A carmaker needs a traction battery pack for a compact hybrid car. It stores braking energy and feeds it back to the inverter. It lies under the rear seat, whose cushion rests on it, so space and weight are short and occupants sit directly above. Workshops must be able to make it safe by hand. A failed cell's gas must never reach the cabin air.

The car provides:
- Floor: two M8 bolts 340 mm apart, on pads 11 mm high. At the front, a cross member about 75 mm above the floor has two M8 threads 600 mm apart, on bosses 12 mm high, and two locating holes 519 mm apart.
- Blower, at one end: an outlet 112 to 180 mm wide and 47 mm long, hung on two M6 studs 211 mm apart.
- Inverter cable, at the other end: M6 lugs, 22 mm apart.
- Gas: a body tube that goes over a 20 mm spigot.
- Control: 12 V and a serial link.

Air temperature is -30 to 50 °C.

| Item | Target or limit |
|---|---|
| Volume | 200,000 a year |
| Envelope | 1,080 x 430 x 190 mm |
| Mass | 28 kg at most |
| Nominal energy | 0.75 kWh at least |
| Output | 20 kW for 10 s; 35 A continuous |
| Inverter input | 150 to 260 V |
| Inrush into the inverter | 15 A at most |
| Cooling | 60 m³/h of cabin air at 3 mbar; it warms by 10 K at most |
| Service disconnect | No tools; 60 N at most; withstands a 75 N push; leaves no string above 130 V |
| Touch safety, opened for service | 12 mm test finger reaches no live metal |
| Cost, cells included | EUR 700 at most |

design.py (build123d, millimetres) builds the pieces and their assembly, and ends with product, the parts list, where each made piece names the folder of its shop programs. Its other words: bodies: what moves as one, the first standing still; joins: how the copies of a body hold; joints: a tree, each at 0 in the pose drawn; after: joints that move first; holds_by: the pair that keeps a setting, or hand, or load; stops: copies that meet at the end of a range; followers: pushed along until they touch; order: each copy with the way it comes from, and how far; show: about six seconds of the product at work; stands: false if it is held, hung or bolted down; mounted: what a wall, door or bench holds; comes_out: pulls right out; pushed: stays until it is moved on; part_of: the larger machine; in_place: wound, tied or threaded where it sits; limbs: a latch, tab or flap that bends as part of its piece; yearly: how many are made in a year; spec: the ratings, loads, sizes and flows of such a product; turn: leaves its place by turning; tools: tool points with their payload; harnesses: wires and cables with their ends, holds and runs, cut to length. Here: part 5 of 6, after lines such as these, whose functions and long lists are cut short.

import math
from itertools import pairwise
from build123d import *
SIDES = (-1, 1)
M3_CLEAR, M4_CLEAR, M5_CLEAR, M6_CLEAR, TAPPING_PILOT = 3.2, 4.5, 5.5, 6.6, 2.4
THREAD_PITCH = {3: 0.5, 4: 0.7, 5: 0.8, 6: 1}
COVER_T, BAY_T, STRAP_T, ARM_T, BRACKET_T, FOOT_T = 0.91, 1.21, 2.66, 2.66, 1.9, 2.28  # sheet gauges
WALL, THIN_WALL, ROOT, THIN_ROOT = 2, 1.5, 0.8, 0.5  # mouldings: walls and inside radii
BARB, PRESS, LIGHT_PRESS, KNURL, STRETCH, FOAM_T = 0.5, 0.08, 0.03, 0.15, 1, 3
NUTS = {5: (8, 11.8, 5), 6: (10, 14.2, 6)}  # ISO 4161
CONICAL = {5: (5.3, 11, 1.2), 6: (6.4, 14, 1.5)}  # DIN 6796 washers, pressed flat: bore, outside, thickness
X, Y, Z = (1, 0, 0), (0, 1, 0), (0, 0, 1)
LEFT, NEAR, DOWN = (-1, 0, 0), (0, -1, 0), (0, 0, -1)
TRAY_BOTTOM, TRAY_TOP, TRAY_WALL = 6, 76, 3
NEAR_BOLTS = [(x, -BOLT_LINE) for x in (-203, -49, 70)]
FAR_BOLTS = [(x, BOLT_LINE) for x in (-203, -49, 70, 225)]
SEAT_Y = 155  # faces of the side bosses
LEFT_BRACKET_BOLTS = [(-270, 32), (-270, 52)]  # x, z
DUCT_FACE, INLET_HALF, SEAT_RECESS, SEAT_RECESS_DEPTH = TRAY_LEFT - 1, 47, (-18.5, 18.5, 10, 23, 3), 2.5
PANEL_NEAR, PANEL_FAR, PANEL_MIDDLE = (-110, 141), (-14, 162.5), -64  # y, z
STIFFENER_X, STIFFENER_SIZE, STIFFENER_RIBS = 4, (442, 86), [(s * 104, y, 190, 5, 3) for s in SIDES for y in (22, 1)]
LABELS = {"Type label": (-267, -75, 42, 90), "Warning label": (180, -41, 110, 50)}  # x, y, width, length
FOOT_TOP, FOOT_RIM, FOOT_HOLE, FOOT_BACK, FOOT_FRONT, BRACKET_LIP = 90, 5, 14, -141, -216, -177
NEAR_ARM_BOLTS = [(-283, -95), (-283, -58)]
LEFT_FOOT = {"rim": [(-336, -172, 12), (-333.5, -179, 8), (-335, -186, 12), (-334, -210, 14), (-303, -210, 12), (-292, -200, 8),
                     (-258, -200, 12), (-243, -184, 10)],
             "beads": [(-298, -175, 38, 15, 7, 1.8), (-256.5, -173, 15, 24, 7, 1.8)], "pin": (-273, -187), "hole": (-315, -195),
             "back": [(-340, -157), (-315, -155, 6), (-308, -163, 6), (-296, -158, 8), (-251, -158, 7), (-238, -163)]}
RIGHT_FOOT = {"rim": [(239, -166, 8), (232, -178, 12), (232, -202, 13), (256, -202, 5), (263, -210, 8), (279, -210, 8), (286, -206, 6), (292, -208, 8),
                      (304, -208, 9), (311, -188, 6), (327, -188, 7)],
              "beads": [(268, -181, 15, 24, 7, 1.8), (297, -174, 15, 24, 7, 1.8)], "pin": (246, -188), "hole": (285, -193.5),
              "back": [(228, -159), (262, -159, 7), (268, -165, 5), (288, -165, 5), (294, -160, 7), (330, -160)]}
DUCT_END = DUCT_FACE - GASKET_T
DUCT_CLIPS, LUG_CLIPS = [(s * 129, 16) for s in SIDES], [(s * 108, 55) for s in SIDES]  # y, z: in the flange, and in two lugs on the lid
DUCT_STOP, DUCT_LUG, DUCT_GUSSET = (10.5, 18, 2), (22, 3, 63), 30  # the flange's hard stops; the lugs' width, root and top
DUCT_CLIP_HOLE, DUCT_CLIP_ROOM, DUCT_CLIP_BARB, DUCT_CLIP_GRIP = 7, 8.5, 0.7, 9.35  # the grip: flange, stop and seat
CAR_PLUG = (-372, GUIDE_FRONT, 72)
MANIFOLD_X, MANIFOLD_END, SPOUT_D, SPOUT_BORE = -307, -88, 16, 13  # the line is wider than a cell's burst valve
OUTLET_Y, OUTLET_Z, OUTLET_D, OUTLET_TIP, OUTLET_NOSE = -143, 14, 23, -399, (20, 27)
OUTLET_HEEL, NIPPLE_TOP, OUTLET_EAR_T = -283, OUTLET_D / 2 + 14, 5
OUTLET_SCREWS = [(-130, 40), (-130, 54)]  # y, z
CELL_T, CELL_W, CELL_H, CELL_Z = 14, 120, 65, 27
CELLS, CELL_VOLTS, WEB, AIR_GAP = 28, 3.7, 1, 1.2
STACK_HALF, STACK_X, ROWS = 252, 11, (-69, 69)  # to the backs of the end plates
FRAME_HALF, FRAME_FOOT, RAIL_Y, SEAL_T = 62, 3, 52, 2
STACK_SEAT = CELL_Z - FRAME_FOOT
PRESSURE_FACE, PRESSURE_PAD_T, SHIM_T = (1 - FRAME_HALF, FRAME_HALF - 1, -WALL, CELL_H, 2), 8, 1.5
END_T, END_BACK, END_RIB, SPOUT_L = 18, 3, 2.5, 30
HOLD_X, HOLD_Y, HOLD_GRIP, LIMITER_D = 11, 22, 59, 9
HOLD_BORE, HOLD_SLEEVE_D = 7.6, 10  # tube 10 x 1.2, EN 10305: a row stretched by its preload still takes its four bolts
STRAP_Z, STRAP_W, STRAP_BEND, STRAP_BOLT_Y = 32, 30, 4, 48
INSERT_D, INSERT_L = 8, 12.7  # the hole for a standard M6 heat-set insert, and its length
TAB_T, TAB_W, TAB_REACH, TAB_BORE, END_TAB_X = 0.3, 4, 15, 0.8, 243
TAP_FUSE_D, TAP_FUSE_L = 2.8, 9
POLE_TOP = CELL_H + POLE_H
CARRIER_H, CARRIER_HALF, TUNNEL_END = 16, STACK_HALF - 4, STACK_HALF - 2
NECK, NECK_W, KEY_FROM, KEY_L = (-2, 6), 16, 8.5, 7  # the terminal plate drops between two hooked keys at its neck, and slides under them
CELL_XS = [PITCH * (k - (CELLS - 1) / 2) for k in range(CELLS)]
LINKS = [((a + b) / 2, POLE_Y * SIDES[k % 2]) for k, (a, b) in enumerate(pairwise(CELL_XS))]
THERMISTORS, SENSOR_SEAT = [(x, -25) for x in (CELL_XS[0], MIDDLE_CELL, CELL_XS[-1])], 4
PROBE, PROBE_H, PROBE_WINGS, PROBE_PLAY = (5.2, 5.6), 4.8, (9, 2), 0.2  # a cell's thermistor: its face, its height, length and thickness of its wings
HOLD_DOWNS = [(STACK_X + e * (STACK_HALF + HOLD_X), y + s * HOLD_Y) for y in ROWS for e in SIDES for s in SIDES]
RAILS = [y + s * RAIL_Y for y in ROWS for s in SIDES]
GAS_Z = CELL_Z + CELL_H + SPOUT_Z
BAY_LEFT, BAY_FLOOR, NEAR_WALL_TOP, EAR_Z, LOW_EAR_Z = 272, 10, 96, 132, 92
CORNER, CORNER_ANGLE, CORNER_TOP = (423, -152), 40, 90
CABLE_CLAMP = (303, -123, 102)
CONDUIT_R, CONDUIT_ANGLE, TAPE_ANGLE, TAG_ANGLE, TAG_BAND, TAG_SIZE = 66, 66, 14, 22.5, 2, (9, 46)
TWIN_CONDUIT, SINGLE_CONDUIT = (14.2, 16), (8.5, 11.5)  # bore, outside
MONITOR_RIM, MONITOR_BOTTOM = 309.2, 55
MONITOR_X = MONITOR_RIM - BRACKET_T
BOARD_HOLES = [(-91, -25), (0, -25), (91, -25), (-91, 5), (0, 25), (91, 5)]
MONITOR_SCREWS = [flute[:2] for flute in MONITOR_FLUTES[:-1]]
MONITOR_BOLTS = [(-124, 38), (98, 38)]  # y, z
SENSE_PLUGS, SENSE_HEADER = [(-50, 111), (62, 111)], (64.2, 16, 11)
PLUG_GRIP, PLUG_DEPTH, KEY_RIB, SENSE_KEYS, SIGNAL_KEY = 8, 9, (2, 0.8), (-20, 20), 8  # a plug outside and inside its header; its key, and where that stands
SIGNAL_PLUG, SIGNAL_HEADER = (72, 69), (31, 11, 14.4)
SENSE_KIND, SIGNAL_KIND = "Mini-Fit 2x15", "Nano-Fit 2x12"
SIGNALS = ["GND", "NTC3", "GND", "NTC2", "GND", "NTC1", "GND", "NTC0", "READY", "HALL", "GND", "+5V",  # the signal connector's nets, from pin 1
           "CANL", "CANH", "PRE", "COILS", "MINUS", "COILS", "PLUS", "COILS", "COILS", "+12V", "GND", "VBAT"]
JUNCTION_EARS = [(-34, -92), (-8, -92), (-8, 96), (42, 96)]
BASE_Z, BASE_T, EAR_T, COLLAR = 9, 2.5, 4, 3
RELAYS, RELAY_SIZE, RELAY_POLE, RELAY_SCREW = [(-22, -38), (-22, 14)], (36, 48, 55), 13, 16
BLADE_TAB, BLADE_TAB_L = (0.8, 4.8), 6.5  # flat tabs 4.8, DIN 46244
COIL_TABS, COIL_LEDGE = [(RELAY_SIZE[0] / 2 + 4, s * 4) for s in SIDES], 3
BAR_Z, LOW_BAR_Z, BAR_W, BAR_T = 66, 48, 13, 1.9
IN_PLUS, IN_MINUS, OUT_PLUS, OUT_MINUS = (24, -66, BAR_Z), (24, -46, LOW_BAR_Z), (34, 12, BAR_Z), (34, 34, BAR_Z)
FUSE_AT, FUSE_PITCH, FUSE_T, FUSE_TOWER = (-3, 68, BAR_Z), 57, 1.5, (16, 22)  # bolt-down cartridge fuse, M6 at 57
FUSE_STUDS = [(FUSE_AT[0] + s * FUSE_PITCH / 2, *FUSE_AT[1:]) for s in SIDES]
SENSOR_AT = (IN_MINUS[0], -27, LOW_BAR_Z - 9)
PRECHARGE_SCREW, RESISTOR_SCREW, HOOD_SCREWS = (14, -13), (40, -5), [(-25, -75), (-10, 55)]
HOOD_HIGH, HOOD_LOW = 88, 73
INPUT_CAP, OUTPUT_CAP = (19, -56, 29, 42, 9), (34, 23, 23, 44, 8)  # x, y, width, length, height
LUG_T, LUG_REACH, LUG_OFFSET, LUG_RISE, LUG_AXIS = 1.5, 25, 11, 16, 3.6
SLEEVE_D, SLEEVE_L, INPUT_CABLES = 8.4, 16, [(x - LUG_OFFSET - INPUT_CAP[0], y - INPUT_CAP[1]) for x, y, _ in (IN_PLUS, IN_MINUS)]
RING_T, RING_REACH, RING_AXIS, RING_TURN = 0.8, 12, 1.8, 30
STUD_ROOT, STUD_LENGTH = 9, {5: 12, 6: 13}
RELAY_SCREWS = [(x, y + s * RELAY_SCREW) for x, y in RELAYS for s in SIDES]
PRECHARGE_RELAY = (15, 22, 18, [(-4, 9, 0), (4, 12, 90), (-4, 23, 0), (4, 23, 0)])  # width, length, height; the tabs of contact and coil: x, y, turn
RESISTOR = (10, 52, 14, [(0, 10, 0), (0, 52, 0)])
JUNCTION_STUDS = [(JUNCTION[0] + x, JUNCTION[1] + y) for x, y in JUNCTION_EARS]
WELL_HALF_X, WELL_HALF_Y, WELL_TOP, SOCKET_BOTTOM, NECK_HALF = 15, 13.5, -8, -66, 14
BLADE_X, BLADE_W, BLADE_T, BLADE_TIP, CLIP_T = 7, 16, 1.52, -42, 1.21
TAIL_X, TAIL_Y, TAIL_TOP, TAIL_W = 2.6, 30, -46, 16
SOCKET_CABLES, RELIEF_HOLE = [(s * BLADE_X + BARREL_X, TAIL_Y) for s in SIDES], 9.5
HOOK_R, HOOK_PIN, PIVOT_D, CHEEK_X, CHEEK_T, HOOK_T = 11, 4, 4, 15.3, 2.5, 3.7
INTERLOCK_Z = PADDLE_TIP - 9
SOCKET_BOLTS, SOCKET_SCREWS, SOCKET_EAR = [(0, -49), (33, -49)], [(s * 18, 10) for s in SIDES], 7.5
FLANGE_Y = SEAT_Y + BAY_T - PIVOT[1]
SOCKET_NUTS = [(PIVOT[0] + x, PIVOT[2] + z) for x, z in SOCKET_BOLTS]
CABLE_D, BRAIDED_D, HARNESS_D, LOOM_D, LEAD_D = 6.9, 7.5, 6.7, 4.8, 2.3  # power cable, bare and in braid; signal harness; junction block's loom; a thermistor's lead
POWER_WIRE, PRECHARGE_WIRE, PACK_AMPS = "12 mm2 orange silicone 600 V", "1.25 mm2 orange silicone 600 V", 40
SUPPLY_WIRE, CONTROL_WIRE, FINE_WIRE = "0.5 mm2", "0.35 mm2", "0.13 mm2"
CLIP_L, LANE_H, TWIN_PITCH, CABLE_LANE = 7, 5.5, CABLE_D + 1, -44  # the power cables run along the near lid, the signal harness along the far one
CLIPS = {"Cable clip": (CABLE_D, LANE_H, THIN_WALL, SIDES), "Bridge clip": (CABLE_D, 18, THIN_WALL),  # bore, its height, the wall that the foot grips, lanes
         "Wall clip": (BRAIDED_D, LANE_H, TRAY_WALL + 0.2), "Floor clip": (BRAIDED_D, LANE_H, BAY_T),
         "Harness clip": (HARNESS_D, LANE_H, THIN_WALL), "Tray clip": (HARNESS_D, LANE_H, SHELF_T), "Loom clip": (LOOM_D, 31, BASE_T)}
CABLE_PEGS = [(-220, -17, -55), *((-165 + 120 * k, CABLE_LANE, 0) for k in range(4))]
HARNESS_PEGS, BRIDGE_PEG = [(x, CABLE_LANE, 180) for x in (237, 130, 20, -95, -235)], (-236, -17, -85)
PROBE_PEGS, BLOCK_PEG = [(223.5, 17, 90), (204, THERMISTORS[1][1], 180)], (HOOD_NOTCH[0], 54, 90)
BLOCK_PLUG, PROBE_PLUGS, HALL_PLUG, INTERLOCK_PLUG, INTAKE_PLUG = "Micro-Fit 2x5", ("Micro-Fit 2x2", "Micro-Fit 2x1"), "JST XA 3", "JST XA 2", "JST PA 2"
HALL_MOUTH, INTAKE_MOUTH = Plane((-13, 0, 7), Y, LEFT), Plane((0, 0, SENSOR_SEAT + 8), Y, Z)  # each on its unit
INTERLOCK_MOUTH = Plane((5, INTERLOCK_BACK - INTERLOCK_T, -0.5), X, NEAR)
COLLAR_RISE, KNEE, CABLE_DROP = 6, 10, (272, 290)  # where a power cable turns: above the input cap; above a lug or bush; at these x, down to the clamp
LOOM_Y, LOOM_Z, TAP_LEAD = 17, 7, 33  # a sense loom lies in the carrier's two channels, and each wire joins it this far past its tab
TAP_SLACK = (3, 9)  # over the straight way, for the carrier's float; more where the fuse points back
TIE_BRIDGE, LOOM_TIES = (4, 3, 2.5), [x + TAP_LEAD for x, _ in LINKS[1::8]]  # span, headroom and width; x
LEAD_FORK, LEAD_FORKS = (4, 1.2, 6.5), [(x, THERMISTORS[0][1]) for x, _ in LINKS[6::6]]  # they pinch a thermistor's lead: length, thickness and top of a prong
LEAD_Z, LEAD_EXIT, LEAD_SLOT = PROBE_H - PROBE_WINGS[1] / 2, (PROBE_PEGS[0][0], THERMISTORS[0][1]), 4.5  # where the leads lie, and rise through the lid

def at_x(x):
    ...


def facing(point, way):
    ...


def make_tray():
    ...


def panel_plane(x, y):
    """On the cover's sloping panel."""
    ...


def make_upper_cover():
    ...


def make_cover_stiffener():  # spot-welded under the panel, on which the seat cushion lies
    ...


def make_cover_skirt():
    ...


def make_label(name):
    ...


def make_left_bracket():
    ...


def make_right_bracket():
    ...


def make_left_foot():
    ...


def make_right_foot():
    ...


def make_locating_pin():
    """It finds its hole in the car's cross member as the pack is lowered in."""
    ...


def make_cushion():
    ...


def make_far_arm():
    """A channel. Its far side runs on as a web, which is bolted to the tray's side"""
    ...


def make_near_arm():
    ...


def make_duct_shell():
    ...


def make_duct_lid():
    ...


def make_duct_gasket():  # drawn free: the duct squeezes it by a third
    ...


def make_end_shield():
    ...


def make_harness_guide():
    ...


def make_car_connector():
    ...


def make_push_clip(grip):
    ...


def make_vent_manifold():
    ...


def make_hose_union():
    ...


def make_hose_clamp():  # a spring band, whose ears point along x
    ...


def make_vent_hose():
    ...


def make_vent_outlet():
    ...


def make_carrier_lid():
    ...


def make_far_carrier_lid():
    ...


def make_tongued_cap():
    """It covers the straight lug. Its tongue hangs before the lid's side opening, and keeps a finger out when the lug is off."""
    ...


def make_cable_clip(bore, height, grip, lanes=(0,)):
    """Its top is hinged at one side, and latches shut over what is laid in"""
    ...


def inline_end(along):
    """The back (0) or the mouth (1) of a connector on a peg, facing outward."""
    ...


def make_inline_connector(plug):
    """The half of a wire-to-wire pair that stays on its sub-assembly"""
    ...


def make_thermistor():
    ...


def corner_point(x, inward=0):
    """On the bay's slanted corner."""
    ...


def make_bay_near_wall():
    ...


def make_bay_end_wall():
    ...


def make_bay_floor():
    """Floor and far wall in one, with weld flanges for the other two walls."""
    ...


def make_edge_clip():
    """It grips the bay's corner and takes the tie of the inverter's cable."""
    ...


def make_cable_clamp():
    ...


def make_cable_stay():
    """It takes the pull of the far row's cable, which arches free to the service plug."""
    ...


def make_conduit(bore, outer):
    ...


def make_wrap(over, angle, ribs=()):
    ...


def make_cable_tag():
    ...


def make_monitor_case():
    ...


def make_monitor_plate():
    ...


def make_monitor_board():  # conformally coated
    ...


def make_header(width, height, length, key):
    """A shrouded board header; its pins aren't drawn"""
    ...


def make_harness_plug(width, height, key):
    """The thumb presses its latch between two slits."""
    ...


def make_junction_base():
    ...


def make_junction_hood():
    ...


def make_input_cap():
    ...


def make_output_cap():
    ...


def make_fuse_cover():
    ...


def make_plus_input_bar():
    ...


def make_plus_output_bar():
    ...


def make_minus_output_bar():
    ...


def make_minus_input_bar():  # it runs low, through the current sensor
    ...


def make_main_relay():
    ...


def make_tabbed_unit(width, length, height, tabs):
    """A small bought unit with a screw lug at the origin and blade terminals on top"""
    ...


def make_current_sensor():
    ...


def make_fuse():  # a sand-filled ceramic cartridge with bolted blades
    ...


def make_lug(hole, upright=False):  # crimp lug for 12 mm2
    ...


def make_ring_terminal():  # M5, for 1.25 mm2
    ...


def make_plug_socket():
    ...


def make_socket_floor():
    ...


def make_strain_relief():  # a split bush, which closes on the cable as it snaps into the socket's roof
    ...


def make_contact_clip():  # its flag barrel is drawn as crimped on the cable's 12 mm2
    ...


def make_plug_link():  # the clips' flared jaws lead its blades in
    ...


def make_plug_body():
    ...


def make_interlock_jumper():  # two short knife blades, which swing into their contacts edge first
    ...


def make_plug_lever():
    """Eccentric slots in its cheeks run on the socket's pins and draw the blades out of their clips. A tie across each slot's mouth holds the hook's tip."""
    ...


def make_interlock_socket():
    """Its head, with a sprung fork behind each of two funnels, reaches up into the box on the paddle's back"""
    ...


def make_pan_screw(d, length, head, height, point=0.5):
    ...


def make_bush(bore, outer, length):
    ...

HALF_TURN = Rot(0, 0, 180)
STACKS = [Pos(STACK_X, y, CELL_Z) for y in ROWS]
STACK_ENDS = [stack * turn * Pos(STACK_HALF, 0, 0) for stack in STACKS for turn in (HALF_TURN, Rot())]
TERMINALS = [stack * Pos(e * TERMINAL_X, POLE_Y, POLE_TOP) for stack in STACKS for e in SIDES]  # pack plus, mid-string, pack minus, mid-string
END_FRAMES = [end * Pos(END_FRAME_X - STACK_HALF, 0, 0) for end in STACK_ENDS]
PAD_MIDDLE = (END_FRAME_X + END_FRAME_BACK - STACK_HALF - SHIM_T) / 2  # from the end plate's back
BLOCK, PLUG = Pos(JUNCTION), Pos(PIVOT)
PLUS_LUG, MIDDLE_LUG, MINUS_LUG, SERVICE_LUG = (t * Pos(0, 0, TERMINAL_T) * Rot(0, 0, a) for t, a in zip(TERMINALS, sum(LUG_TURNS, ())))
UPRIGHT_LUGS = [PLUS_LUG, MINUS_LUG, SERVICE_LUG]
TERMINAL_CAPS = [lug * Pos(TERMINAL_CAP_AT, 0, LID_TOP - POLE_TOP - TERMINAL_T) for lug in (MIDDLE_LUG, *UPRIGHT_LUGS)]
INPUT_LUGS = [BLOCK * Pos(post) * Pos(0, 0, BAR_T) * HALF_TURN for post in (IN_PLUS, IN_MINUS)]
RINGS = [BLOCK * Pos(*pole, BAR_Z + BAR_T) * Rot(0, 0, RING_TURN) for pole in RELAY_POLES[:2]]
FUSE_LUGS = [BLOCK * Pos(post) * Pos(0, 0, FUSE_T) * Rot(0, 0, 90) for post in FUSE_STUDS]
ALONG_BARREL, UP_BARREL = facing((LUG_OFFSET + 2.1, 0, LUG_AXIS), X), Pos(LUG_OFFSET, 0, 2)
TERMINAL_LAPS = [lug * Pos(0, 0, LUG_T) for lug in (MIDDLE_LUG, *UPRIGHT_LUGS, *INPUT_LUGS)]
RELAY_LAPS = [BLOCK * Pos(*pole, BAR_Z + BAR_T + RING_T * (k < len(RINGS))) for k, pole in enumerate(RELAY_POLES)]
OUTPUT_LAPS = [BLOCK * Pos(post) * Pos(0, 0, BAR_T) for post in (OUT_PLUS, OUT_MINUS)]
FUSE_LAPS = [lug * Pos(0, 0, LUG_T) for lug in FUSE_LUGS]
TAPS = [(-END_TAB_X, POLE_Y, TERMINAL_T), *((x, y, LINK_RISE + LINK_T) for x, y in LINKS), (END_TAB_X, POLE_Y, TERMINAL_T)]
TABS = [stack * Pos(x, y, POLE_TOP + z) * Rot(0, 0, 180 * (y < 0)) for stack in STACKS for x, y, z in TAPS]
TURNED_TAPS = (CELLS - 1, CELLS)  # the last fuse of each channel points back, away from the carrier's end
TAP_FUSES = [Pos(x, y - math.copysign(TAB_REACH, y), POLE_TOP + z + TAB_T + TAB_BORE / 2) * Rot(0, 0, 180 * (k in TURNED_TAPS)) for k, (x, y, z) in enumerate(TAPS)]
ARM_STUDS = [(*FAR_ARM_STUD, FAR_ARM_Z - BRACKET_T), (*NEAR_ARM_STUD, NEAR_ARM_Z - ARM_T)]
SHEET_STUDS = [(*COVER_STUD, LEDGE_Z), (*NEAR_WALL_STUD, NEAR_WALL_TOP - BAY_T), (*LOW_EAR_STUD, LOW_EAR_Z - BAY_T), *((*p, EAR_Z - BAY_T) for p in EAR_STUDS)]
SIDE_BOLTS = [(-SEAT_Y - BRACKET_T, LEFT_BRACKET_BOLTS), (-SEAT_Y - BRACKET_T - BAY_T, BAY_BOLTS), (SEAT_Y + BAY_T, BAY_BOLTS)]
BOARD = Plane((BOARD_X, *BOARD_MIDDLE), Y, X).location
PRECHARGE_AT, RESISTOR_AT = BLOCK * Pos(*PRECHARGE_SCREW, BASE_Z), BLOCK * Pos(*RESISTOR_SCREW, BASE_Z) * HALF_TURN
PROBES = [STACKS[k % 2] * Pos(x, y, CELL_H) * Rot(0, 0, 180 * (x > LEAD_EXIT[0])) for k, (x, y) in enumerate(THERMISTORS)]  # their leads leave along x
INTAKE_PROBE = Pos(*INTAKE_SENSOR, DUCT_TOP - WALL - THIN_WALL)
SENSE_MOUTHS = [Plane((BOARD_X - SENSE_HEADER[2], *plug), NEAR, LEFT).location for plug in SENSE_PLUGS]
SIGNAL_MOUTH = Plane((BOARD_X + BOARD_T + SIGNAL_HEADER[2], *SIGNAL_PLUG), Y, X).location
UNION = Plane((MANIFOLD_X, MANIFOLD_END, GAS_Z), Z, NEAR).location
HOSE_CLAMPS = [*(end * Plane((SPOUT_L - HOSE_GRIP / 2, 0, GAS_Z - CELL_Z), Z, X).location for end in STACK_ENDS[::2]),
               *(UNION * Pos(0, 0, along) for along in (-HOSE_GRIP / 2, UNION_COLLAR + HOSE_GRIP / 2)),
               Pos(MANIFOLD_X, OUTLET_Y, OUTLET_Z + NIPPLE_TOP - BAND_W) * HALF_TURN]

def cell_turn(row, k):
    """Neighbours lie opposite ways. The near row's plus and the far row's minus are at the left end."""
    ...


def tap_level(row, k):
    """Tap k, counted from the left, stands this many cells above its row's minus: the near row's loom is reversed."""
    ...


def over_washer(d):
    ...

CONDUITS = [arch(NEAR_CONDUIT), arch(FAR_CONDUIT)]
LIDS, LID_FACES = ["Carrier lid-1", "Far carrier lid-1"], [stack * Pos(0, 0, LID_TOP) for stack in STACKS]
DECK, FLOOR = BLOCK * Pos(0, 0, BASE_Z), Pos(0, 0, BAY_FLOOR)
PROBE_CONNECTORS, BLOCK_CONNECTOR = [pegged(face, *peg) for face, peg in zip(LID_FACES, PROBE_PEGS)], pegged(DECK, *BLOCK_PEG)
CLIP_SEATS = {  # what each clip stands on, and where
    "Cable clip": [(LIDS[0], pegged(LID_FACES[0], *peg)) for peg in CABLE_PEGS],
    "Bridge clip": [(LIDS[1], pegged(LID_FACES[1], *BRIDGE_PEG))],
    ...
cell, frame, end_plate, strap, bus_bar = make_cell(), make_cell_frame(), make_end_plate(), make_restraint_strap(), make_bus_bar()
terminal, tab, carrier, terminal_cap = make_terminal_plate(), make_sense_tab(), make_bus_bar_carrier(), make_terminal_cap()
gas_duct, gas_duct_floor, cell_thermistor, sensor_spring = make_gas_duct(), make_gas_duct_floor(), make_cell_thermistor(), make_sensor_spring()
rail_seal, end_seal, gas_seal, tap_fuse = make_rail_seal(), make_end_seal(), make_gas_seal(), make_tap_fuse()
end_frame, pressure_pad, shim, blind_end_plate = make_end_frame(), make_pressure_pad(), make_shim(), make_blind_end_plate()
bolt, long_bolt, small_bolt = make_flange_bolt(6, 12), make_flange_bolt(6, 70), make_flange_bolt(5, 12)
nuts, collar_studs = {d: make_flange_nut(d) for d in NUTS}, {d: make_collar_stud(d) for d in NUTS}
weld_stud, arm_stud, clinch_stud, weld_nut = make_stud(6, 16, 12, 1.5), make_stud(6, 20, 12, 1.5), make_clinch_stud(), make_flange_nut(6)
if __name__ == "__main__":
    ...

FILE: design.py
    insert, sleeve = make_bush(6, INSERT_D, -INSERT_L), make_bush(M6_CLEAR, LIMITER_D, EAR_T)
    screw_m4, screw_m3, tapping = make_pan_screw(4, 8, 8, 3.1), make_pan_screw(3, 8, 5.6, 2.4), make_pan_screw(2.9, 9.5, 5.5, 2.4, 2.3)
    lug, upright_lug, fuse_lug, relay, contact = make_lug(5.3), make_lug(5.3, True), make_lug(6.4), make_main_relay(), make_contact_clip()
    cushion, push_clip = make_cushion(), make_push_clip(DUCT_CLIP_GRIP)
    twin_tape, single_tape = make_wrap(TWIN_CONDUIT[1], TAPE_ANGLE, range(2, TAPE_ANGLE, 3)), make_wrap(SINGLE_CONDUIT[1], TAPE_ANGLE)
    lug_sleeve, ring, relief = make_bush(7 - PRESS, SLEEVE_D, SLEEVE_L), make_ring_terminal(), make_strain_relief()
    locating_pin, hose_clamp, long_screw = make_locating_pin(), make_hose_clamp(), make_pan_screw(4, 12, 8, 3.1)
    long_sleeve, washers = make_bush(HOLD_BORE, HOLD_SLEEVE_D, HOLD_GRIP), {d: make_bush(*sizes) for d, sizes in CONICAL.items()}
    clips = {name: make_cable_clip(*sizes) for name, sizes in CLIPS.items()}
    assembly = Compound(children=[
        make_tray(),  # Tray-1
        make_upper_cover(),  # Upper cover-1
        make_cover_skirt(),  # Cover skirt-1
        panel_plane(STIFFENER_X, PANEL_MIDDLE).offset(-COVER_T).location * Rot(180, 0, 0) * make_cover_stiffener(),  # Cover stiffener-1
        panel_plane(*LABELS["Type label"][:2]).location * make_label("Type label"),  # Type label-1
        panel_plane(*LABELS["Warning label"][:2]).location * make_label("Warning label"),  # Warning label-1
        *[Pos(*p, TRAY_TOP + COVER_T) * bolt for p in NEAR_BOLTS + FAR_BOLTS],  # Cover bolt
        *[Pos(p) * weld_stud for p in SHEET_STUDS],  # Weld stud
        *[Pos(p) * arm_stud for p in ARM_STUDS],  # Arm stud
        *[Pos(*p, BAY_FLOOR - BAY_T) * weld_stud for p in JUNCTION_STUDS],  # Floor stud
        make_left_bracket(),  # Left bracket-1
        make_right_bracket(),  # Right bracket-1
        make_left_foot(),  # Left foot-1
        make_right_foot(),  # Right foot-1
        *[Pos(*sizes["pin"], FOOT_TOP) * locating_pin for sizes in (LEFT_FOOT, RIGHT_FOOT)],  # Locating pin
        *[Pos(*sizes["pin"], FOOT_TOP) * cushion for sizes in (LEFT_FOOT, RIGHT_FOOT)],  # Cushion
        *[facing((x, y, z), (0, y, 0)) * bolt for y, places in SIDE_BOLTS for x, z in places],  # Bracket bolt
        make_far_arm(),  # Far arm-1
        make_near_arm(),  # Near arm-1
        *[Pos(*p, TRAY_TOP + ARM_T) * bolt for p in NEAR_ARM_BOLTS],  # Arm bolt
        *[facing((x, SEAT_Y + BRACKET_T, z), Y) * bolt for x, z in LEFT_BRACKET_BOLTS],  # Arm bolt
        make_duct_shell(),  # Duct shell-1
        make_duct_lid(),  # Duct lid-1
        at_x(DUCT_FACE - FOAM_T).location * make_duct_gasket(),  # Duct gasket-1
        *[facing((DUCT_END - WALL, *p), LEFT) * push_clip for p in DUCT_CLIPS],  # Push clip
        *[facing((DUCT_END - DUCT_LUG[1] + 0.2, *p), LEFT) * push_clip for p in LUG_CLIPS],  # Push clip
        make_end_shield(),  # End shield-1
        make_harness_guide(),  # Harness guide-1
        Pos(CAR_PLUG) * make_car_connector(),  # Car connector-1
        Pos(MANIFOLD_X, 0, GAS_Z) * make_vent_manifold(),  # Vent manifold-1
        Pos(MANIFOLD_X, 0, 0) * make_vent_hose(),  # Vent hose-1
        Pos(MANIFOLD_X, OUTLET_Y, OUTLET_Z) * make_vent_outlet(),  # Vent outlet-1
        *[facing((OUTLET_HEEL - OUTLET_EAR_T, *p), LEFT) * long_screw for p in OUTLET_SCREWS],  # Outlet screw
        UNION * make_hose_union(),  # Hose union-1
        *[place * hose_clamp for place in HOSE_CLAMPS],  # Hose clamp
        *[Pos(STACK_X, y, STACK_SEAT - SEAL_T) * rail_seal for y in RAILS],  # Rail seal
        *[end * Pos(END_T, 0, -FRAME_FOOT - SEAL_T) * Plane.XZ.location * end_seal for end in STACK_ENDS],  # End seal
        *[stack * Pos(x, 0, 0) * cell_turn(row, k) * cell for row, stack in enumerate(STACKS) for k, x in enumerate(CELL_XS)],  # Cell
        *[stack * Pos(x, 0, 0) * frame for stack in STACKS for x, _ in LINKS],  # Cell frame
        *[place * end_frame for place in END_FRAMES],  # End frame
        *[end * at_x(PAD_MIDDLE - PRESSURE_PAD_T / 2).location * pressure_pad for end in STACK_ENDS],  # Pressure pad
        *[end * at_x(-SHIM_T).location * shim for end in STACK_ENDS],  # Shim
        *[end * end_plate for end in STACK_ENDS[::2]],  # End plate
        *[end * blind_end_plate for end in STACK_ENDS[1::2]],  # Blind end plate
        *[end * facing((END_T, s * STRAP_BOLT_Y, STRAP_Z), X) * insert for end in STACK_ENDS for s in SIDES],  # Insert
        *[stack * turn * Pos(0, 0, STRAP_Z) * strap for stack in STACKS for turn in (HALF_TURN, Rot())],  # Restraint strap
        *[end * facing((END_T + STRAP_T, s * STRAP_BOLT_Y, STRAP_Z), X) * bolt for end in STACK_ENDS for s in SIDES],  # Strap bolt
        *[Pos(*p, STACK_SEAT) * long_sleeve for p in HOLD_DOWNS],  # Stack sleeve
        *[Pos(*p, STACK_SEAT + HOLD_GRIP) * long_bolt for p in HOLD_DOWNS],  # Stack bolt
        *[stack * Pos(0, 0, CELL_H + SEAL_T - FOAM_T) * gas_seal for stack in STACKS],  # Gas seal
        *[stack * Pos(0, 0, CELL_H + SEAL_T) * gas_duct_floor for stack in STACKS],  # Gas duct floor
        *[stack * Pos(0, 0, CELL_H) * gas_duct for stack in STACKS],  # Gas duct
        *[stack * Pos(0, 0, CELL_H) * carrier for stack in STACKS],  # Bus bar carrier
        STACKS[0] * Pos(0, 0, CELL_H + CARRIER_H) * make_carrier_lid(),  # Carrier lid-1

        STACKS[1] * Pos(0, 0, CELL_H + CARRIER_H) * make_far_carrier_lid(),  # Far carrier lid-1
        TERMINAL_CAPS[0] * make_tongued_cap(),  # Tongued cap-1
        *[place * terminal_cap for place in TERMINAL_CAPS[1:]],  # Terminal cap
        *[seat * clips["Cable clip"] for _, seat in CLIP_SEATS["Cable clip"]],  # Cable clip
        *[seat * clips["Bridge clip"] for _, seat in CLIP_SEATS["Bridge clip"]],  # Bridge clip
        *[seat * clips["Wall clip"] for _, seat in CLIP_SEATS["Wall clip"]],  # Wall clip
        *[seat * clips["Floor clip"] for _, seat in CLIP_SEATS["Floor clip"]],  # Floor clip
        *[seat * clips["Harness clip"] for _, seat in CLIP_SEATS["Harness clip"]],  # Harness clip
        *[seat * clips["Tray clip"] for _, seat in CLIP_SEATS["Tray clip"]],  # Tray clip
        *[seat * clips["Loom clip"] for _, seat in CLIP_SEATS["Loom clip"]],  # Loom clip
        PROBE_CONNECTORS[0] * make_inline_connector(PROBE_PLUGS[0]),  # Thermistor connector-1
        PROBE_CONNECTORS[1] * make_inline_connector(PROBE_PLUGS[1]),  # Far thermistor connector-1
        *[stack * Pos(*p, POLE_TOP) * bus_bar for stack in STACKS for p in LINKS],  # Bus bar
        *[place * Rot(0, 0, 180 * (k + 1)) * terminal for k, place in enumerate(TERMINALS)],  # Terminal plate
        *[place * clinch_stud for place in TERMINALS],  # Terminal stud
        *[place * tab for place in TABS],  # Sense tab
        *[stack * place * tap_fuse for stack in STACKS for place in TAP_FUSES],  # Tap fuse
        *[place * cell_thermistor for place in PROBES],  # Cell thermistor
        *[place * Pos(0, 0, PROBE_H) * sensor_spring for place in PROBES],  # Sensor spring
        INTAKE_PROBE * make_thermistor(),  # Thermistor-1
        MIDDLE_LUG * lug,  # Cable lug-1
        *[place * upright_lug for place in (*UPRIGHT_LUGS, *INPUT_LUGS)],  # Angled lug
        *[place * washers[5] for place in TERMINAL_LAPS],  # Terminal washer
        *[place * over_washer(5) * nuts[5] for place in TERMINAL_LAPS],  # Terminal nut
        make_bay_floor(),  # Bay floor-1
        make_bay_near_wall(),  # Bay near wall-1
        make_bay_end_wall(),  # Bay end wall-1
        *[facing((x, SEAT_Y, z), NEAR) * weld_nut for x, z in SOCKET_NUTS],  # Weld nut
        Pos(*corner_point(428), CORNER_TOP) * Rot(0, 0, CORNER_ANGLE) * make_edge_clip(),  # Edge clip-1
        Pos(CABLE_CLAMP) * make_cable_clamp(),  # Cable clamp-1
        make_cable_stay(),  # Cable stay-1
        CONDUITS[0] * make_conduit(*TWIN_CONDUIT),  # Twin conduit-1
        CONDUITS[1] * make_conduit(*SINGLE_CONDUIT),  # Single conduit-1
        *[CONDUITS[0] * Rot(0, 0, angle) * twin_tape for angle in (0, CONDUIT_ANGLE - TAPE_ANGLE)],  # Twin tape
        *[CONDUITS[1] * Rot(0, 0, angle) * single_tape for angle in (0, CONDUIT_ANGLE - TAPE_ANGLE)],  # Single tape
        CONDUITS[1] * Rot(0, 0, TAG_ANGLE) * make_cable_tag(),  # Cable tag-1
        make_monitor_case(),  # Monitor case-1
        make_monitor_plate(),  # Monitor plate-1
        BOARD * make_monitor_board(),  # Monitor board-1
        SENSE_MOUTHS[0] * make_header(*SENSE_HEADER, SENSE_KEYS[0]),  # Sense connector-1
        SENSE_MOUTHS[1] * make_header(*SENSE_HEADER, SENSE_KEYS[1]),  # Far sense connector-1
        SIGNAL_MOUTH * make_header(*SIGNAL_HEADER, SIGNAL_KEY),  # Signal connector-1
        SENSE_MOUTHS[0] * make_harness_plug(*SENSE_HEADER[:2], SENSE_KEYS[0]),  # Sense plug-1
        SENSE_MOUTHS[1] * make_harness_plug(*SENSE_HEADER[:2], SENSE_KEYS[1]),  # Far sense plug-1
        SIGNAL_MOUTH * make_harness_plug(*SIGNAL_HEADER[:2], SIGNAL_KEY),  # Signal plug-1
        *[BOARD * facing((*p, 0), DOWN) * screw_m3 for p in BOARD_HOLES],  # Board screw
        *[facing((MONITOR_X, *p), LEFT) * screw_m4 for p in MONITOR_SCREWS],  # Monitor screw
        *[facing((MONITOR_RIM, *p), X) * bolt for p in MONITOR_BOLTS],  # Monitor bolt
        BLOCK * make_junction_base(),  # Junction base-1
        BLOCK * make_junction_hood(),  # Junction hood-1
        *[BLOCK * Pos(*p, 0) * sleeve for p in JUNCTION_EARS],  # Sleeve
        *[BLOCK * Pos(*p, EAR_T) * nuts[6] for p in JUNCTION_EARS],  # Junction nut
        *[BLOCK * Pos(p) * collar_studs[5] for p in (IN_PLUS, IN_MINUS)],  # Input stud
        *[BLOCK * Pos(p) * collar_studs[6] for p in (OUT_PLUS, OUT_MINUS)],  # Output stud
        *[BLOCK * Pos(p) * collar_studs[6] for p in FUSE_STUDS],  # Fuse stud
        *[BLOCK * Pos(*p, BASE_Z) * relay for p in RELAYS],  # Main relay
        BLOCK_CONNECTOR * make_inline_connector(BLOCK_PLUG),  # Block connector-1
        *[BLOCK * facing((*p, BASE_Z - BASE_T), DOWN) * screw_m4 for p in RELAY_SCREWS],  # Relay screw
        PRECHARGE_AT * make_tabbed_unit(*PRECHARGE_RELAY),  # Precharge relay-1
        RESISTOR_AT * make_tabbed_unit(*RESISTOR),  # Precharge resistor-1
        BLOCK * Pos(SENSOR_AT) * make_current_sensor(),  # Current sensor-1
        BLOCK * Pos(0, 0, BAR_Z) * make_plus_input_bar(),  # Plus input bar-1
        BLOCK * Pos(0, 0, BAR_Z) * make_plus_output_bar(),  # Plus output bar-1
        BLOCK * Pos(0, 0, BAR_Z) * make_minus_output_bar(),  # Minus output bar-1
        BLOCK * make_minus_input_bar(),  # Minus input bar-1
        *[place * ring for place in RINGS],  # Ring terminal
        *[place * washers[5] for place in RELAY_LAPS],  # Relay washer
        *[place * over_washer(5) * small_bolt for place in RELAY_LAPS],  # Relay bolt
        *[place * washers[6] for place in OUTPUT_LAPS],  # Output washer
        *[place * over_washer(6) * nuts[6] for place in OUTPUT_LAPS],  # Output nut
        BLOCK * Pos(FUSE_AT) * make_fuse(),  # Fuse-1
        *[place * fuse_lug for place in FUSE_LUGS],  # Fuse lug
        *[place * washers[6] for place in FUSE_LAPS],  # Fuse washer
        *[place * over_washer(6) * nuts[6] for place in FUSE_LAPS],  # Fuse nut
        MIDDLE_LUG * ALONG_BARREL * lug_sleeve,  # Lug sleeve-1
        *[place * UP_BARREL * lug_sleeve for place in (*UPRIGHT_LUGS, *INPUT_LUGS)],  # Lug sleeve
        *[place * ALONG_BARREL * lug_sleeve for place in FUSE_LUGS],  # Lug sleeve
        BLOCK * Pos(FUSE_AT) * make_fuse_cover(),  # Fuse cover-1
        BLOCK * Pos(*INPUT_CAP[:2], HOOD_LOW) * make_input_cap(),  # Input cap-1
        BLOCK * Pos(*OUTPUT_CAP[:2], HOOD_LOW) * make_output_cap(),  # Output cap-1
        *[BLOCK * Pos(*p, BASE_Z + WALL) * tapping for p in (PRECHARGE_SCREW, RESISTOR_SCREW, *HOOD_SCREWS)],  # Tapping screw
        PLUG * make_plug_socket(),  # Plug socket-1
        PLUG * Pos(0, 0, SOCKET_BOTTOM) * make_socket_floor(),  # Socket floor-1
        *[PLUG * facing((*p, SOCKET_BOTTOM - WALL), DOWN) * tapping for p in SOCKET_SCREWS],  # Tapping screw
        *[PLUG * facing((x, FLANGE_Y, z), Y) * sleeve for x, z in SOCKET_BOLTS],  # Sleeve
        *[PLUG * facing((x, FLANGE_Y + EAR_T, z), Y) * bolt for x, z in SOCKET_BOLTS],  # Socket bolt
        *[PLUG * Pos(s * BLADE_X, 0, 0) * contact for s in SIDES],  # Contact clip
        *[PLUG * Pos(*p, WELL_TOP) * relief for p in SOCKET_CABLES],  # Strain relief
        PLUG * Pos(0, 0, INTERLOCK_Z) * make_interlock_socket(),  # Interlock socket-1
        PLUG * make_plug_body(),  # Plug body-1
        PLUG * make_plug_link(),  # Plug link-1
        PLUG * facing((-18, 0, 0), X) * make_bush(0, PIVOT_D, 36),  # Pivot pin-1
        PLUG * make_plug_lever(),  # Plug lever-1
        PLUG * make_interlock_jumper(),  # Interlock jumper-1
    ])


# ---- Product

def made(material, finish, *names, **more):
    return {name: {"folder": name.lower().replace(" ", "_"), "material": material, "finish": finish, **more} for name in names}


def bought(name, material, finish, grams, *threads, **more):
    return {"bought": name, "material": material, "finish": finish, "grams": grams, **({"threads": list(threads)} if threads else {}), **more}


def thread(male, d, z0, z1, y=0):
    return {"male": male, "d": d, "pitch": THREAD_PITCH[d], "from": [0, y, z0], "to": [0, y, z1]}


def flange_bolt(d, length, finish="zinc steel"):
    grams = round(d * d * (length + 14) * 0.006, 1)
    return bought(f"hexagon flange bolt M{d}x{length} ISO 4162, 8.8, with a locking patch", "bolt steel 23MnB4", finish, grams, thread(True, d, 0, -length))


def flange_nut(d, kind="ISO 4161"):
    return bought(f"hexagon flange nut M{d} {kind}", "cold-heading steel C10C", "zinc steel", round(d ** 3 * 0.014, 1), thread(False, d, NUTS[d][2], 0))


def conical_washer(d):
    return bought(f"conical spring washer M{d} DIN 6796", "spring steel", "zinc steel", round(d ** 3 * 0.006, 1))


def projection_stud(length, **more):
    return bought(f"projection weld stud M6x{length}", "cold-heading steel C10C", "steel", 1 + length / 4, thread(True, 6, 2, length), **more)


def collar_stud(d):
    return bought(f"knurled terminal stud M{d} for plastics", "cold-heading steel C10C", "zinc steel", 2 * d, thread(True, d, 0, STUD_LENGTH[d]))


def copies(name, last, first=1):
    return [f"{name}-{k}" for k in range(first, last + 1)]


def put(names, way, travel=150):
    return {"put": [names] if isinstance(names, str) else names, "from": way, "travel": travel}


def group(name, first, *steps):
    return {"group": name, "steps": [{"put": [first]}, *steps]}


def tapped_bars(row):
    return [f"Terminal plate-{2 * row + 1}", *copies("Bus bar", len(LINKS) * (row + 1), len(LINKS) * row + 1), f"Terminal plate-{2 * row + 2}"]


def stack_steps(row):
    """On the bench each bar gets its fused tab, welded ultrasonically over an anvil. Bars and thermistors are clipped into the carrier. Frames and cells are stacked,
    gauged at 2 kN, shimmed and strapped, and the gas duct is pressed into its claws. The carrier is laid on, its bars are laser-welded to the poles, and the lid closes it."""
    def own(name, count):
        return copies(name, count * (row + 1), count * row + 1)

    def end(k, inward, outward):
        return [END_PLATES[2 * row + k], put(own("Insert", 4)[2 * k:2 * k + 2], outward, 20), put(own("Stack sleeve", 4)[2 * k:2 * k + 2], DOWN, 70),
                put(own("Shim", 2)[k], inward, 30), put(own("Pressure pad", 2)[k], inward, 30)]

    straps, end_frames, cells = own("Restraint strap", 2), own("End frame", 2), own("Cell", CELLS)
    frames, bars = [end_frames[0], *own("Cell frame", len(LINKS))], [f"bar {row} {k}" for k in range(len(TAPS))]
    studs = {bar: [put(stud, DOWN, 20)] for bar, stud in zip(bars[::CELLS], own("Terminal stud", 2))}
    probes = range(1, len(PROBES) + 1)[row::2]
    return [*(group(bar, metal, *studs.get(bar, []), put(tab, Z, 20), put(fuse, LEFT if bar == bars[-1] else X, 20))
              for bar, metal, tab, fuse in zip(bars, tapped_bars(row), own("Sense tab", len(TAPS)), own("Tap fuse", len(TAPS)))),
            *(group(f"probe {k}", f"Cell thermistor-{k}", put(f"Sensor spring-{k}", Z, 20)) for k in probes),
            group(f"carrier {row}", *own("Bus bar carrier", 1),
                  *({"put": [f"@probe {k}"], "path": [[0, 0, THIN_WALL + 0.1], [-math.copysign(10, THERMISTORS[k - 1][0]), 0, 0], [0, 0, 30]]}
                    for k in probes),
                  *(put(f"@{bar}", Z, 30) for bar in bars[1:-1])),
            group(f"gas duct {row}", *own("Gas duct floor", 1), put(own("Gas duct", 1), Z, 30), put(own("Gas seal", 1), DOWN, 20)),
            group(f"end {row}", *end(1, LEFT, X)),
            group(f"stack {row}", *end(0, X, LEFT), *(put(name, X, 30) for pair in zip(frames, cells) for name in pair), put(end_frames[1], X, 30),
                  put(f"@end {row}", X, 30), put(straps[0], NEAR, 40), put(straps[1], Y, 40),
                  put(own("Strap bolt", 4)[:2], LEFT, 30), put(own("Strap bolt", 4)[2:], X, 30),
                  put(f"@gas duct {row}", Z, 30), put(f"@carrier {row}", Z, 30),
                  *({"put": [f"@{bar}"], "path": [[e * (NECK[1] - NECK[0]), 0, 0], [0, 0, 30]]} for bar, e in zip(studs, SIDES)),
                  put(LIDS[row], Z, 30), put(ROW_CONNECTORS[row], Z, 10)),
            put(f"@stack {row}", Z)]


def spot(place, *point):
    return tuple((place * Pos(point)).position)


def heading(place, *way):
    return tuple(Vector(spot(place, *way)) - place.position)


def end(on, by, place, **more):
    """A harness's end: the wires leave along the place's z, and the pins count along its x."""
    return {"on": on, "by": by, "at": spot(place, 0, 0, 0), "out": heading(place, *Z), "row": heading(place, *X), **more}


def clipped(name, k, lane=0):
    seat = CLIP_SEATS[name][k - 1][1]
    return {"by": f"{name}-{k}", "at": spot(seat, 0, lane * TWIN_PITCH / 2, CLIPS[name][1]), "along": heading(seat, *X)}


def in_turn(stops, lengths):
    """Holds one after the other, with the free lengths between them."""
    return [stops[0], *(item for pair in zip(lengths, stops[1:]) for item in pair)]


def lug_end(stud, lug, place, size=5, **more):
    mouth = Pos(LUG_OFFSET, 0, LUG_RISE) if lug.startswith("Angled") else Plane((LUG_REACH, 0, LUG_AXIS), Z, X).location
    return end(stud, f"ring M{size}", place * mouth, drawn=lug, after=lug, **more)


def through(conduit, aside=0):
    return [spot(conduit * Rot(0, 0, CONDUIT_ANGLE * k / 4), CONDUIT_R, 0, aside) for k in range(5)]


def single_core(name, net, after, ends, holds, *runs, wire=POWER_WIRE, amps=PACK_AMPS):
    return {"name": name, "after": after, "ends": ends, "holds": holds, "runs": runs, "wires": [[net, *(f"{tip}.1" for tip in ends), wire, amps]]}


def long_cable(name, net, k, start, bend, arc, **holds):
    """From the left end of a row along the near lid, through clamp and conduit to the junction block."""
    side, clips = SIDES[k], [f"clip{n + 1}" for n in range(len(CABLE_PEGS))]
    ends = {"row": lug_end(f"Terminal stud-{2 * k + 1}", f"Angled lug-{k + 1}", UPRIGHT_LUGS[k]),
            "block": lug_end(f"Input stud-{k + 1}", f"Angled lug-{k + 4}", INPUT_LUGS[k], fitted_in_place=True)}
    holds |= {clip: clipped("Cable clip", n, side) for n, clip in enumerate(clips, 1)}
    holds["clamp"] = {"by": "Cable clamp-1", "at": spot(Pos(CABLE_CLAMP), 1, side * TWIN_PITCH / 2, 0), "along": X}
    lane = in_turn(clips, [bend, *(b[0] - a[0] for a, b in pairwise(CABLE_PEGS[1:]))])
    drop = [(x, holds["clamp"]["at"][1], holds[level]["at"][2]) for x, level in zip(CABLE_DROP, (clips[-1], "clamp"))]
    collar = spot(BLOCK * Pos(*INPUT_CAP[:2], HOOD_LOW), *INPUT_CABLES[k], INPUT_CAP[4] + COLLAR_RISE)
    return single_core(name, net, "Angled lug-4", ends, holds, ["row", *start, *lane],
                       {"via": [clips[-1], 102, *drop, "clamp", arc, *through(CONDUITS[0], side * CABLE_D / 2), collar, "block"], "dressed": True})


def fuse_cable():
    """From the near row's minus down behind the monitor and under it; a braid guards it where it passes their edges."""
    ends = {"row": lug_end("Terminal stud-2", "Cable lug-1", MIDDLE_LUG), "fuse": lug_end("Fuse stud-1", "Fuse lug-1", FUSE_LUGS[0], 6)}
    runs = [{"via": ["row", 97, spot(MIDDLE_LUG, LUG_REACH + 19, 0, LUG_AXIS), (301.5, 26, 102), "wall"], "dressed": True},
            {"via": ["wall", 61, "floor", 118, (355, 98, 45), (358, 86, 74), "fuse"]}]
    return single_core("Fuse cable", "ROW0_V0", "@bay", ends, {"wall": clipped("Wall clip", 1), "floor": clipped("Floor clip", 1)},
                       *({**run, "cover": "orange braid"} for run in runs))


def socket_cable(name, net, k, lug, via, **holds):
    """It is crimped in a contact clip and fed bare through the socket's roof; only then does it get its lug."""
    hole = PLUG * Pos(SOCKET_CABLES[k - 1])
    ends = {"lug": {**lug, "fitted_in_place": True},
            "clip": end("Plug socket-1", "flag", hole * Pos(0, 0, TAIL_TOP), drawn=f"Contact clip-{k}", amps=120, mm2=12)}
    holds["relief"] = {"by": f"Strain relief-{k}", "at": spot(hole, 0, 0, WELL_TOP - WALL), "along": DOWN, "after": f"Strain relief-{k}"}
    return single_core(name, net, f"Contact clip-{k}", ends, holds, {"via": ["lug", *via, "relief", WELL_TOP - WALL - TAIL_TOP, "clip"], "dressed": True})


def tab_end(on, root, flag=None):
    """An insulated, locking receptacle on a flat tab: straight, or a flag whose wire leaves this way."""
    return {"on": on, "by": "flag 4.8" if flag else "spade 4.8", "at": spot(root, 0, 0, BLADE_TAB_L / 2 if flag else BLADE_TAB_L), "out": flag or Z}


def unit_tab(place, unit, k):
    return place * Pos(*unit[3][k][:2], unit[2])


def precharge_wires():
    """From the plus relay's battery pole through the resistor and the precharge relay to its other pole."""
    rings = [end(f"Relay bolt-{k}", "ring M5", ring * facing((RING_REACH, 0, RING_AXIS), X), drawn=f"Ring terminal-{k}", row=Z, after=f"Relay bolt-{k}")
             for k, ring in enumerate(RINGS, 1)]
    relay = [tab_end("Precharge relay-1", unit_tab(PRECHARGE_AT, PRECHARGE_RELAY, k), flag) for k, flag in enumerate((NEAR, X))]
    resistor = [tab_end("Precharge resistor-1", unit_tab(RESISTOR_AT, RESISTOR, k), Y) for k in range(2)]
    wires = [("feed", "PACK+", {"ring": rings[0], "resistor": resistor[1]}, ["ring", 90, (393, -80, 71), (396, -79, 52), (406, -75, 42), (420, -75, 40), "resistor"]),
             ("link", "PRECHARGE", {"resistor": resistor[0], "relay": relay[1]}, ["resistor", 26, "relay"]),
             ("return", "OUT+", {"relay": relay[0], "ring": rings[1]}, ["relay", 61, (400, -57, 51), (395, -53, 74), "ring"])]
    return [single_core(f"Precharge {name}", net, "Tapping screw-1", ends, {}, run, wire=PRECHARGE_WIRE, amps=1) for name, net, ends, run in wires]


def board_end(name, by, mouth, **more):
    return end(f"{name} connector-1", by, mouth * Pos(0, 0, PLUG_GRIP), drawn=f"{name} plug-1", after=f"{name} plug-1", **more)


def sense_loom(row, tails):
    """A wire from each tap's fuse joins the trunk in its channel. Both trunks leave the carrier's right end in a bow, which lets the plug be pulled."""
    stack, carrier = STACKS[row], f"Bus bar carrier-{row + 1}"
    ends = {"plug": board_end(HEADERS[row], SENSE_KIND, SENSE_MOUTHS[row], keyed=f"key rib at {SENSE_KEYS[row]}")}
    holds, runs, wires = {}, [], []
    for side, tail in zip(SIDES, tails):
        joins = {k: max(TAPS[k - 2 * (k in TURNED_TAPS)][0] + TAP_LEAD, LOOM_TIES[0]) for k, (_, y, _) in enumerate(TAPS) if y * side > 0}
        trunk = {x: f"{'ab'[side > 0]}{n}" for n, x in enumerate(sorted({*joins.values(), *LOOM_TIES}), 1)}
        for x, name in trunk.items():
            holds[name] = {"at": spot(stack, x, side * LOOM_Y, CELL_H + LOOM_Z), "along": X, **({"tie": carrier} if x in LOOM_TIES else {})}
        runs += [in_turn([*trunk.values()], [round(b - a, 1) for a, b in pairwise(trunk)]), {"via": [trunk[LOOM_TIES[-1]], *tail, "plug"], "cover": "orange tape"}]
        for k, x in joins.items():
            tip = stack * TAP_FUSES[k] * facing((TAB_W / 2 + TAP_FUSE_L, 0, 0), X)
            ends[f"tap{k}"] = end(f"Tap fuse-{row * len(TAPS) + k + 1}", "weld", tip, **({} if 0 < k < CELLS else {"after": f"@bar {row} {k}"}))
            runs.append([f"tap{k}", round(math.dist(tip.position, holds[trunk[x]]["at"]) + TAP_SLACK[k in TURNED_TAPS]), trunk[x]])
            wires.append([f"ROW{row}_V{tap_level(row, k)}", f"tap{k}.1", f"plug.{tap_level(row, k) + 1}", f"{FINE_WIRE} orange", 0.02])
    return {"name": f"{ROW_NAMES[row]} sense loom", "after": f"@bar {row} {CELLS - 1}", "ends": ends, "holds": holds, "runs": runs, "wires": wires}


def thermistor_leads(row, runs, **holds):
    """They lie in the carrier's forks, under the sense wires, and rise through the lid to a connector on it.
    The near row's longer lead goes under the empty middle bridge before its housing is put on."""
    stack, connector, probes, wires = STACKS[row], ROW_CONNECTORS[row], range(len(PROBES))[row::2], []
    ends = {"plug": end(LIDS[row], PROBE_PLUGS[row], PROBE_CONNECTORS[row] * inline_end(0).location, drawn=connector, after=connector, fitted_in_place=not row)}
    holds |= {name: {"by": f"Bus bar carrier-{row + 1}", "at": spot(stack, *fork, CELL_H + LEAD_Z), "along": X}
              for name, fork in zip(FORKS, LEAD_FORKS) if name in runs[0]}
    for n, k in enumerate(probes):
        ends[f"ntc{k}"] = end(f"Cell thermistor-{k + 1}", "lead", PROBES[k] * Plane((PROBE_WINGS[0] / 2, 0, LEAD_Z), Y, X).location, pitch=1)
        wires += [[net, f"ntc{k}.{pin}", f"plug.{2 * n + pin}", f"{FINE_WIRE} {colour} PTFE", 0.001] for pin, (net, colour) in enumerate(NTC_PAIRS[k], 1)]
    return {"name": f"{ROW_NAMES[row]} thermistors", "after": f"@probe {probes[-1] + 1}", "ends": ends, "holds": holds,
            "runs": [{"via": via, "cover": "sleeve"} for via in runs], "wires": wires}


def block_loom():
    """The three coils and the current sensor, wired on the bench to one connector."""
    coils = [tab_end(f"Main relay-{k}", DECK * Pos(relay) * Pos(*tab, COIL_LEDGE)) for k, relay in enumerate(RELAYS, 1) for tab in COIL_TABS]
    coils += [tab_end("Precharge relay-1", unit_tab(PRECHARGE_AT, PRECHARGE_RELAY, k), Y) for k in (2, 3)]
    ends = {"plug": end("Junction base-1", BLOCK_PLUG, BLOCK_CONNECTOR * inline_end(0).location, drawn="Block connector-1"),
            "hall": end("Current sensor-1", HALL_PLUG, BLOCK * Pos(SENSOR_AT) * HALL_MOUTH.location, after="@sensed bar"),
            **{f"coil{k}": coil for k, coil in enumerate(coils, 1)}}
    holds = {"clip": clipped("Loom clip", 1), "fork": {"at": spot(DECK, BLOCK_PEG[0], 33, 19), "along": (0, 0.8, -0.6)}}
    runs = [["plug", 22, "fork"], {"via": ["fork", 49, spot(DECK, 2, 10, 31), "clip"], "cover": "sleeve"},
            ["clip", 21, "hall"], ["clip", 37, "coil1"], ["clip", 28, "coil2"],
            *(["fork", length, f"coil{k}"] for k, length in enumerate((31, 23, 22, 26), 3))]
    return {"name": "Block loom", "after": "Loom clip-1", "ends": ends, "holds": holds, "runs": runs,
            "wires": [[net, f"plug.{k}", to, f"{CONTROL_WIRE} {colour}", amps] for k, (net, to, colour, amps) in enumerate(BLOCK_WIRES, 1)]}

def signal_harness():
    """Two taped branches leave the monitor: one to junction block and interlock; one under the monitor, up the tray's wall and along the far lid
    to the thermistors and the car's connector."""
    lid = [f"lid{k + 1}" for k in range(len(HARNESS_PEGS))]
    ends = {"monitor": board_end("Signal", SIGNAL_KIND, SIGNAL_MOUTH),
            "car": end("Harness guide-1", "Nano-Fit 2x3", Pos(CAR_PLUG) * Plane((20, -6, 0), Y, X).location, drawn="Car connector-1"),
            "block": end("Block connector-1", BLOCK_PLUG, BLOCK_CONNECTOR * inline_end(1).location, mates="Block loom.plug", after="Junction nut-1"),
            "interlock": end("Interlock socket-1", INTERLOCK_PLUG, PLUG * Pos(0, 0, INTERLOCK_Z) * INTERLOCK_MOUTH.location, after="Socket bolt-1"),
            "intake": end("Thermistor-1", INTAKE_PLUG, INTAKE_PROBE * INTAKE_MOUTH.location),
            **{name.lower(): end(connector, plug, place * inline_end(1).location, mates=f"{name} thermistors.plug")
               for name, connector, plug, place in zip(ROW_NAMES, ROW_CONNECTORS, PROBE_PLUGS, PROBE_CONNECTORS)}}
    holds = {name: clipped(clip, k) for clip, names in (("Harness clip", [*lid, "floor", "bay"]), ("Tray clip", ["wall", "shelf", "arm"]))
             for k, name in enumerate(names, 1)}
    runs = [["monitor", 93, (362, 85, 42), "bay", 48, "block"], ["bay", 90, (402, 66, 45), (398, 68, 74), "interlock"],
            ["monitor", 99, (363, 67, 43), "floor", 65, "wall", 108, (301, 7, 92), *in_turn(lid, [a[0] - b[0] for a, b in pairwise(HARNESS_PEGS)]),
             82, (-263, 19, 105), "shelf", 111, "arm", 59, "car"],
            [lid[0], 60, "near"], [lid[1], 82, (128, 36, 115), "far"], ["shelf", 66, "intake"]]
    thermistors = [("near", 1), ("far", 1), ("near", 3), ("intake", 1)]
    wanted = [("VBAT", "car.1", f"{SUPPLY_WIRE} red", 1.5), ("GND", "car.4", f"{SUPPLY_WIRE} black", 1.5), ("READY", "car.2", f"{CONTROL_WIRE} blue", 0.001),
              ("+12V", "interlock.1", f"{CONTROL_WIRE} red", 0.8), ("COILS", "interlock.2", f"{CONTROL_WIRE} brown", 0.8),
              *((net, f"block.{k}", f"{CONTROL_WIRE} {colour}", amps) for k, (net, _, colour, amps) in enumerate(BLOCK_WIRES, 1)),
              *((net, f"{plug}.{pin}", f"{FINE_WIRE} {colour}", 0.001)
                for (plug, first), pair in zip(thermistors, NTC_PAIRS) for pin, (net, colour) in enumerate(pair, first))]
    free = {net: [str(k) for k, name in enumerate(SIGNALS, 1) if name == net] for net in SIGNALS}  # each wire takes its net's last free pin
    wires = [[net, f"monitor.{free[net].pop()}", *rest] for net, *rest in wanted]
    link = {"kind": "2x0.35 twisted pair", "d": 3.2, "from": "monitor", "to": "car",
            "cores": [["CANH", *free["CANH"], "3", "yellow", 0.05], ["CANL", *free["CANL"], "6", "green", 0.05]]}
    return {"name": "Signal harness", "after": "Car connector-1", "ends": ends, "holds": holds, "runs": [{"via": via, "cover": "tape"} for via in runs],
            "wires": wires, "cables": [link]}


ROW_NAMES, ROW_CONNECTORS, HEADERS = ("Near", "Far"), ("Thermistor connector-1", "Far thermistor connector-1"), ("Sense", "Far sense", "Signal")
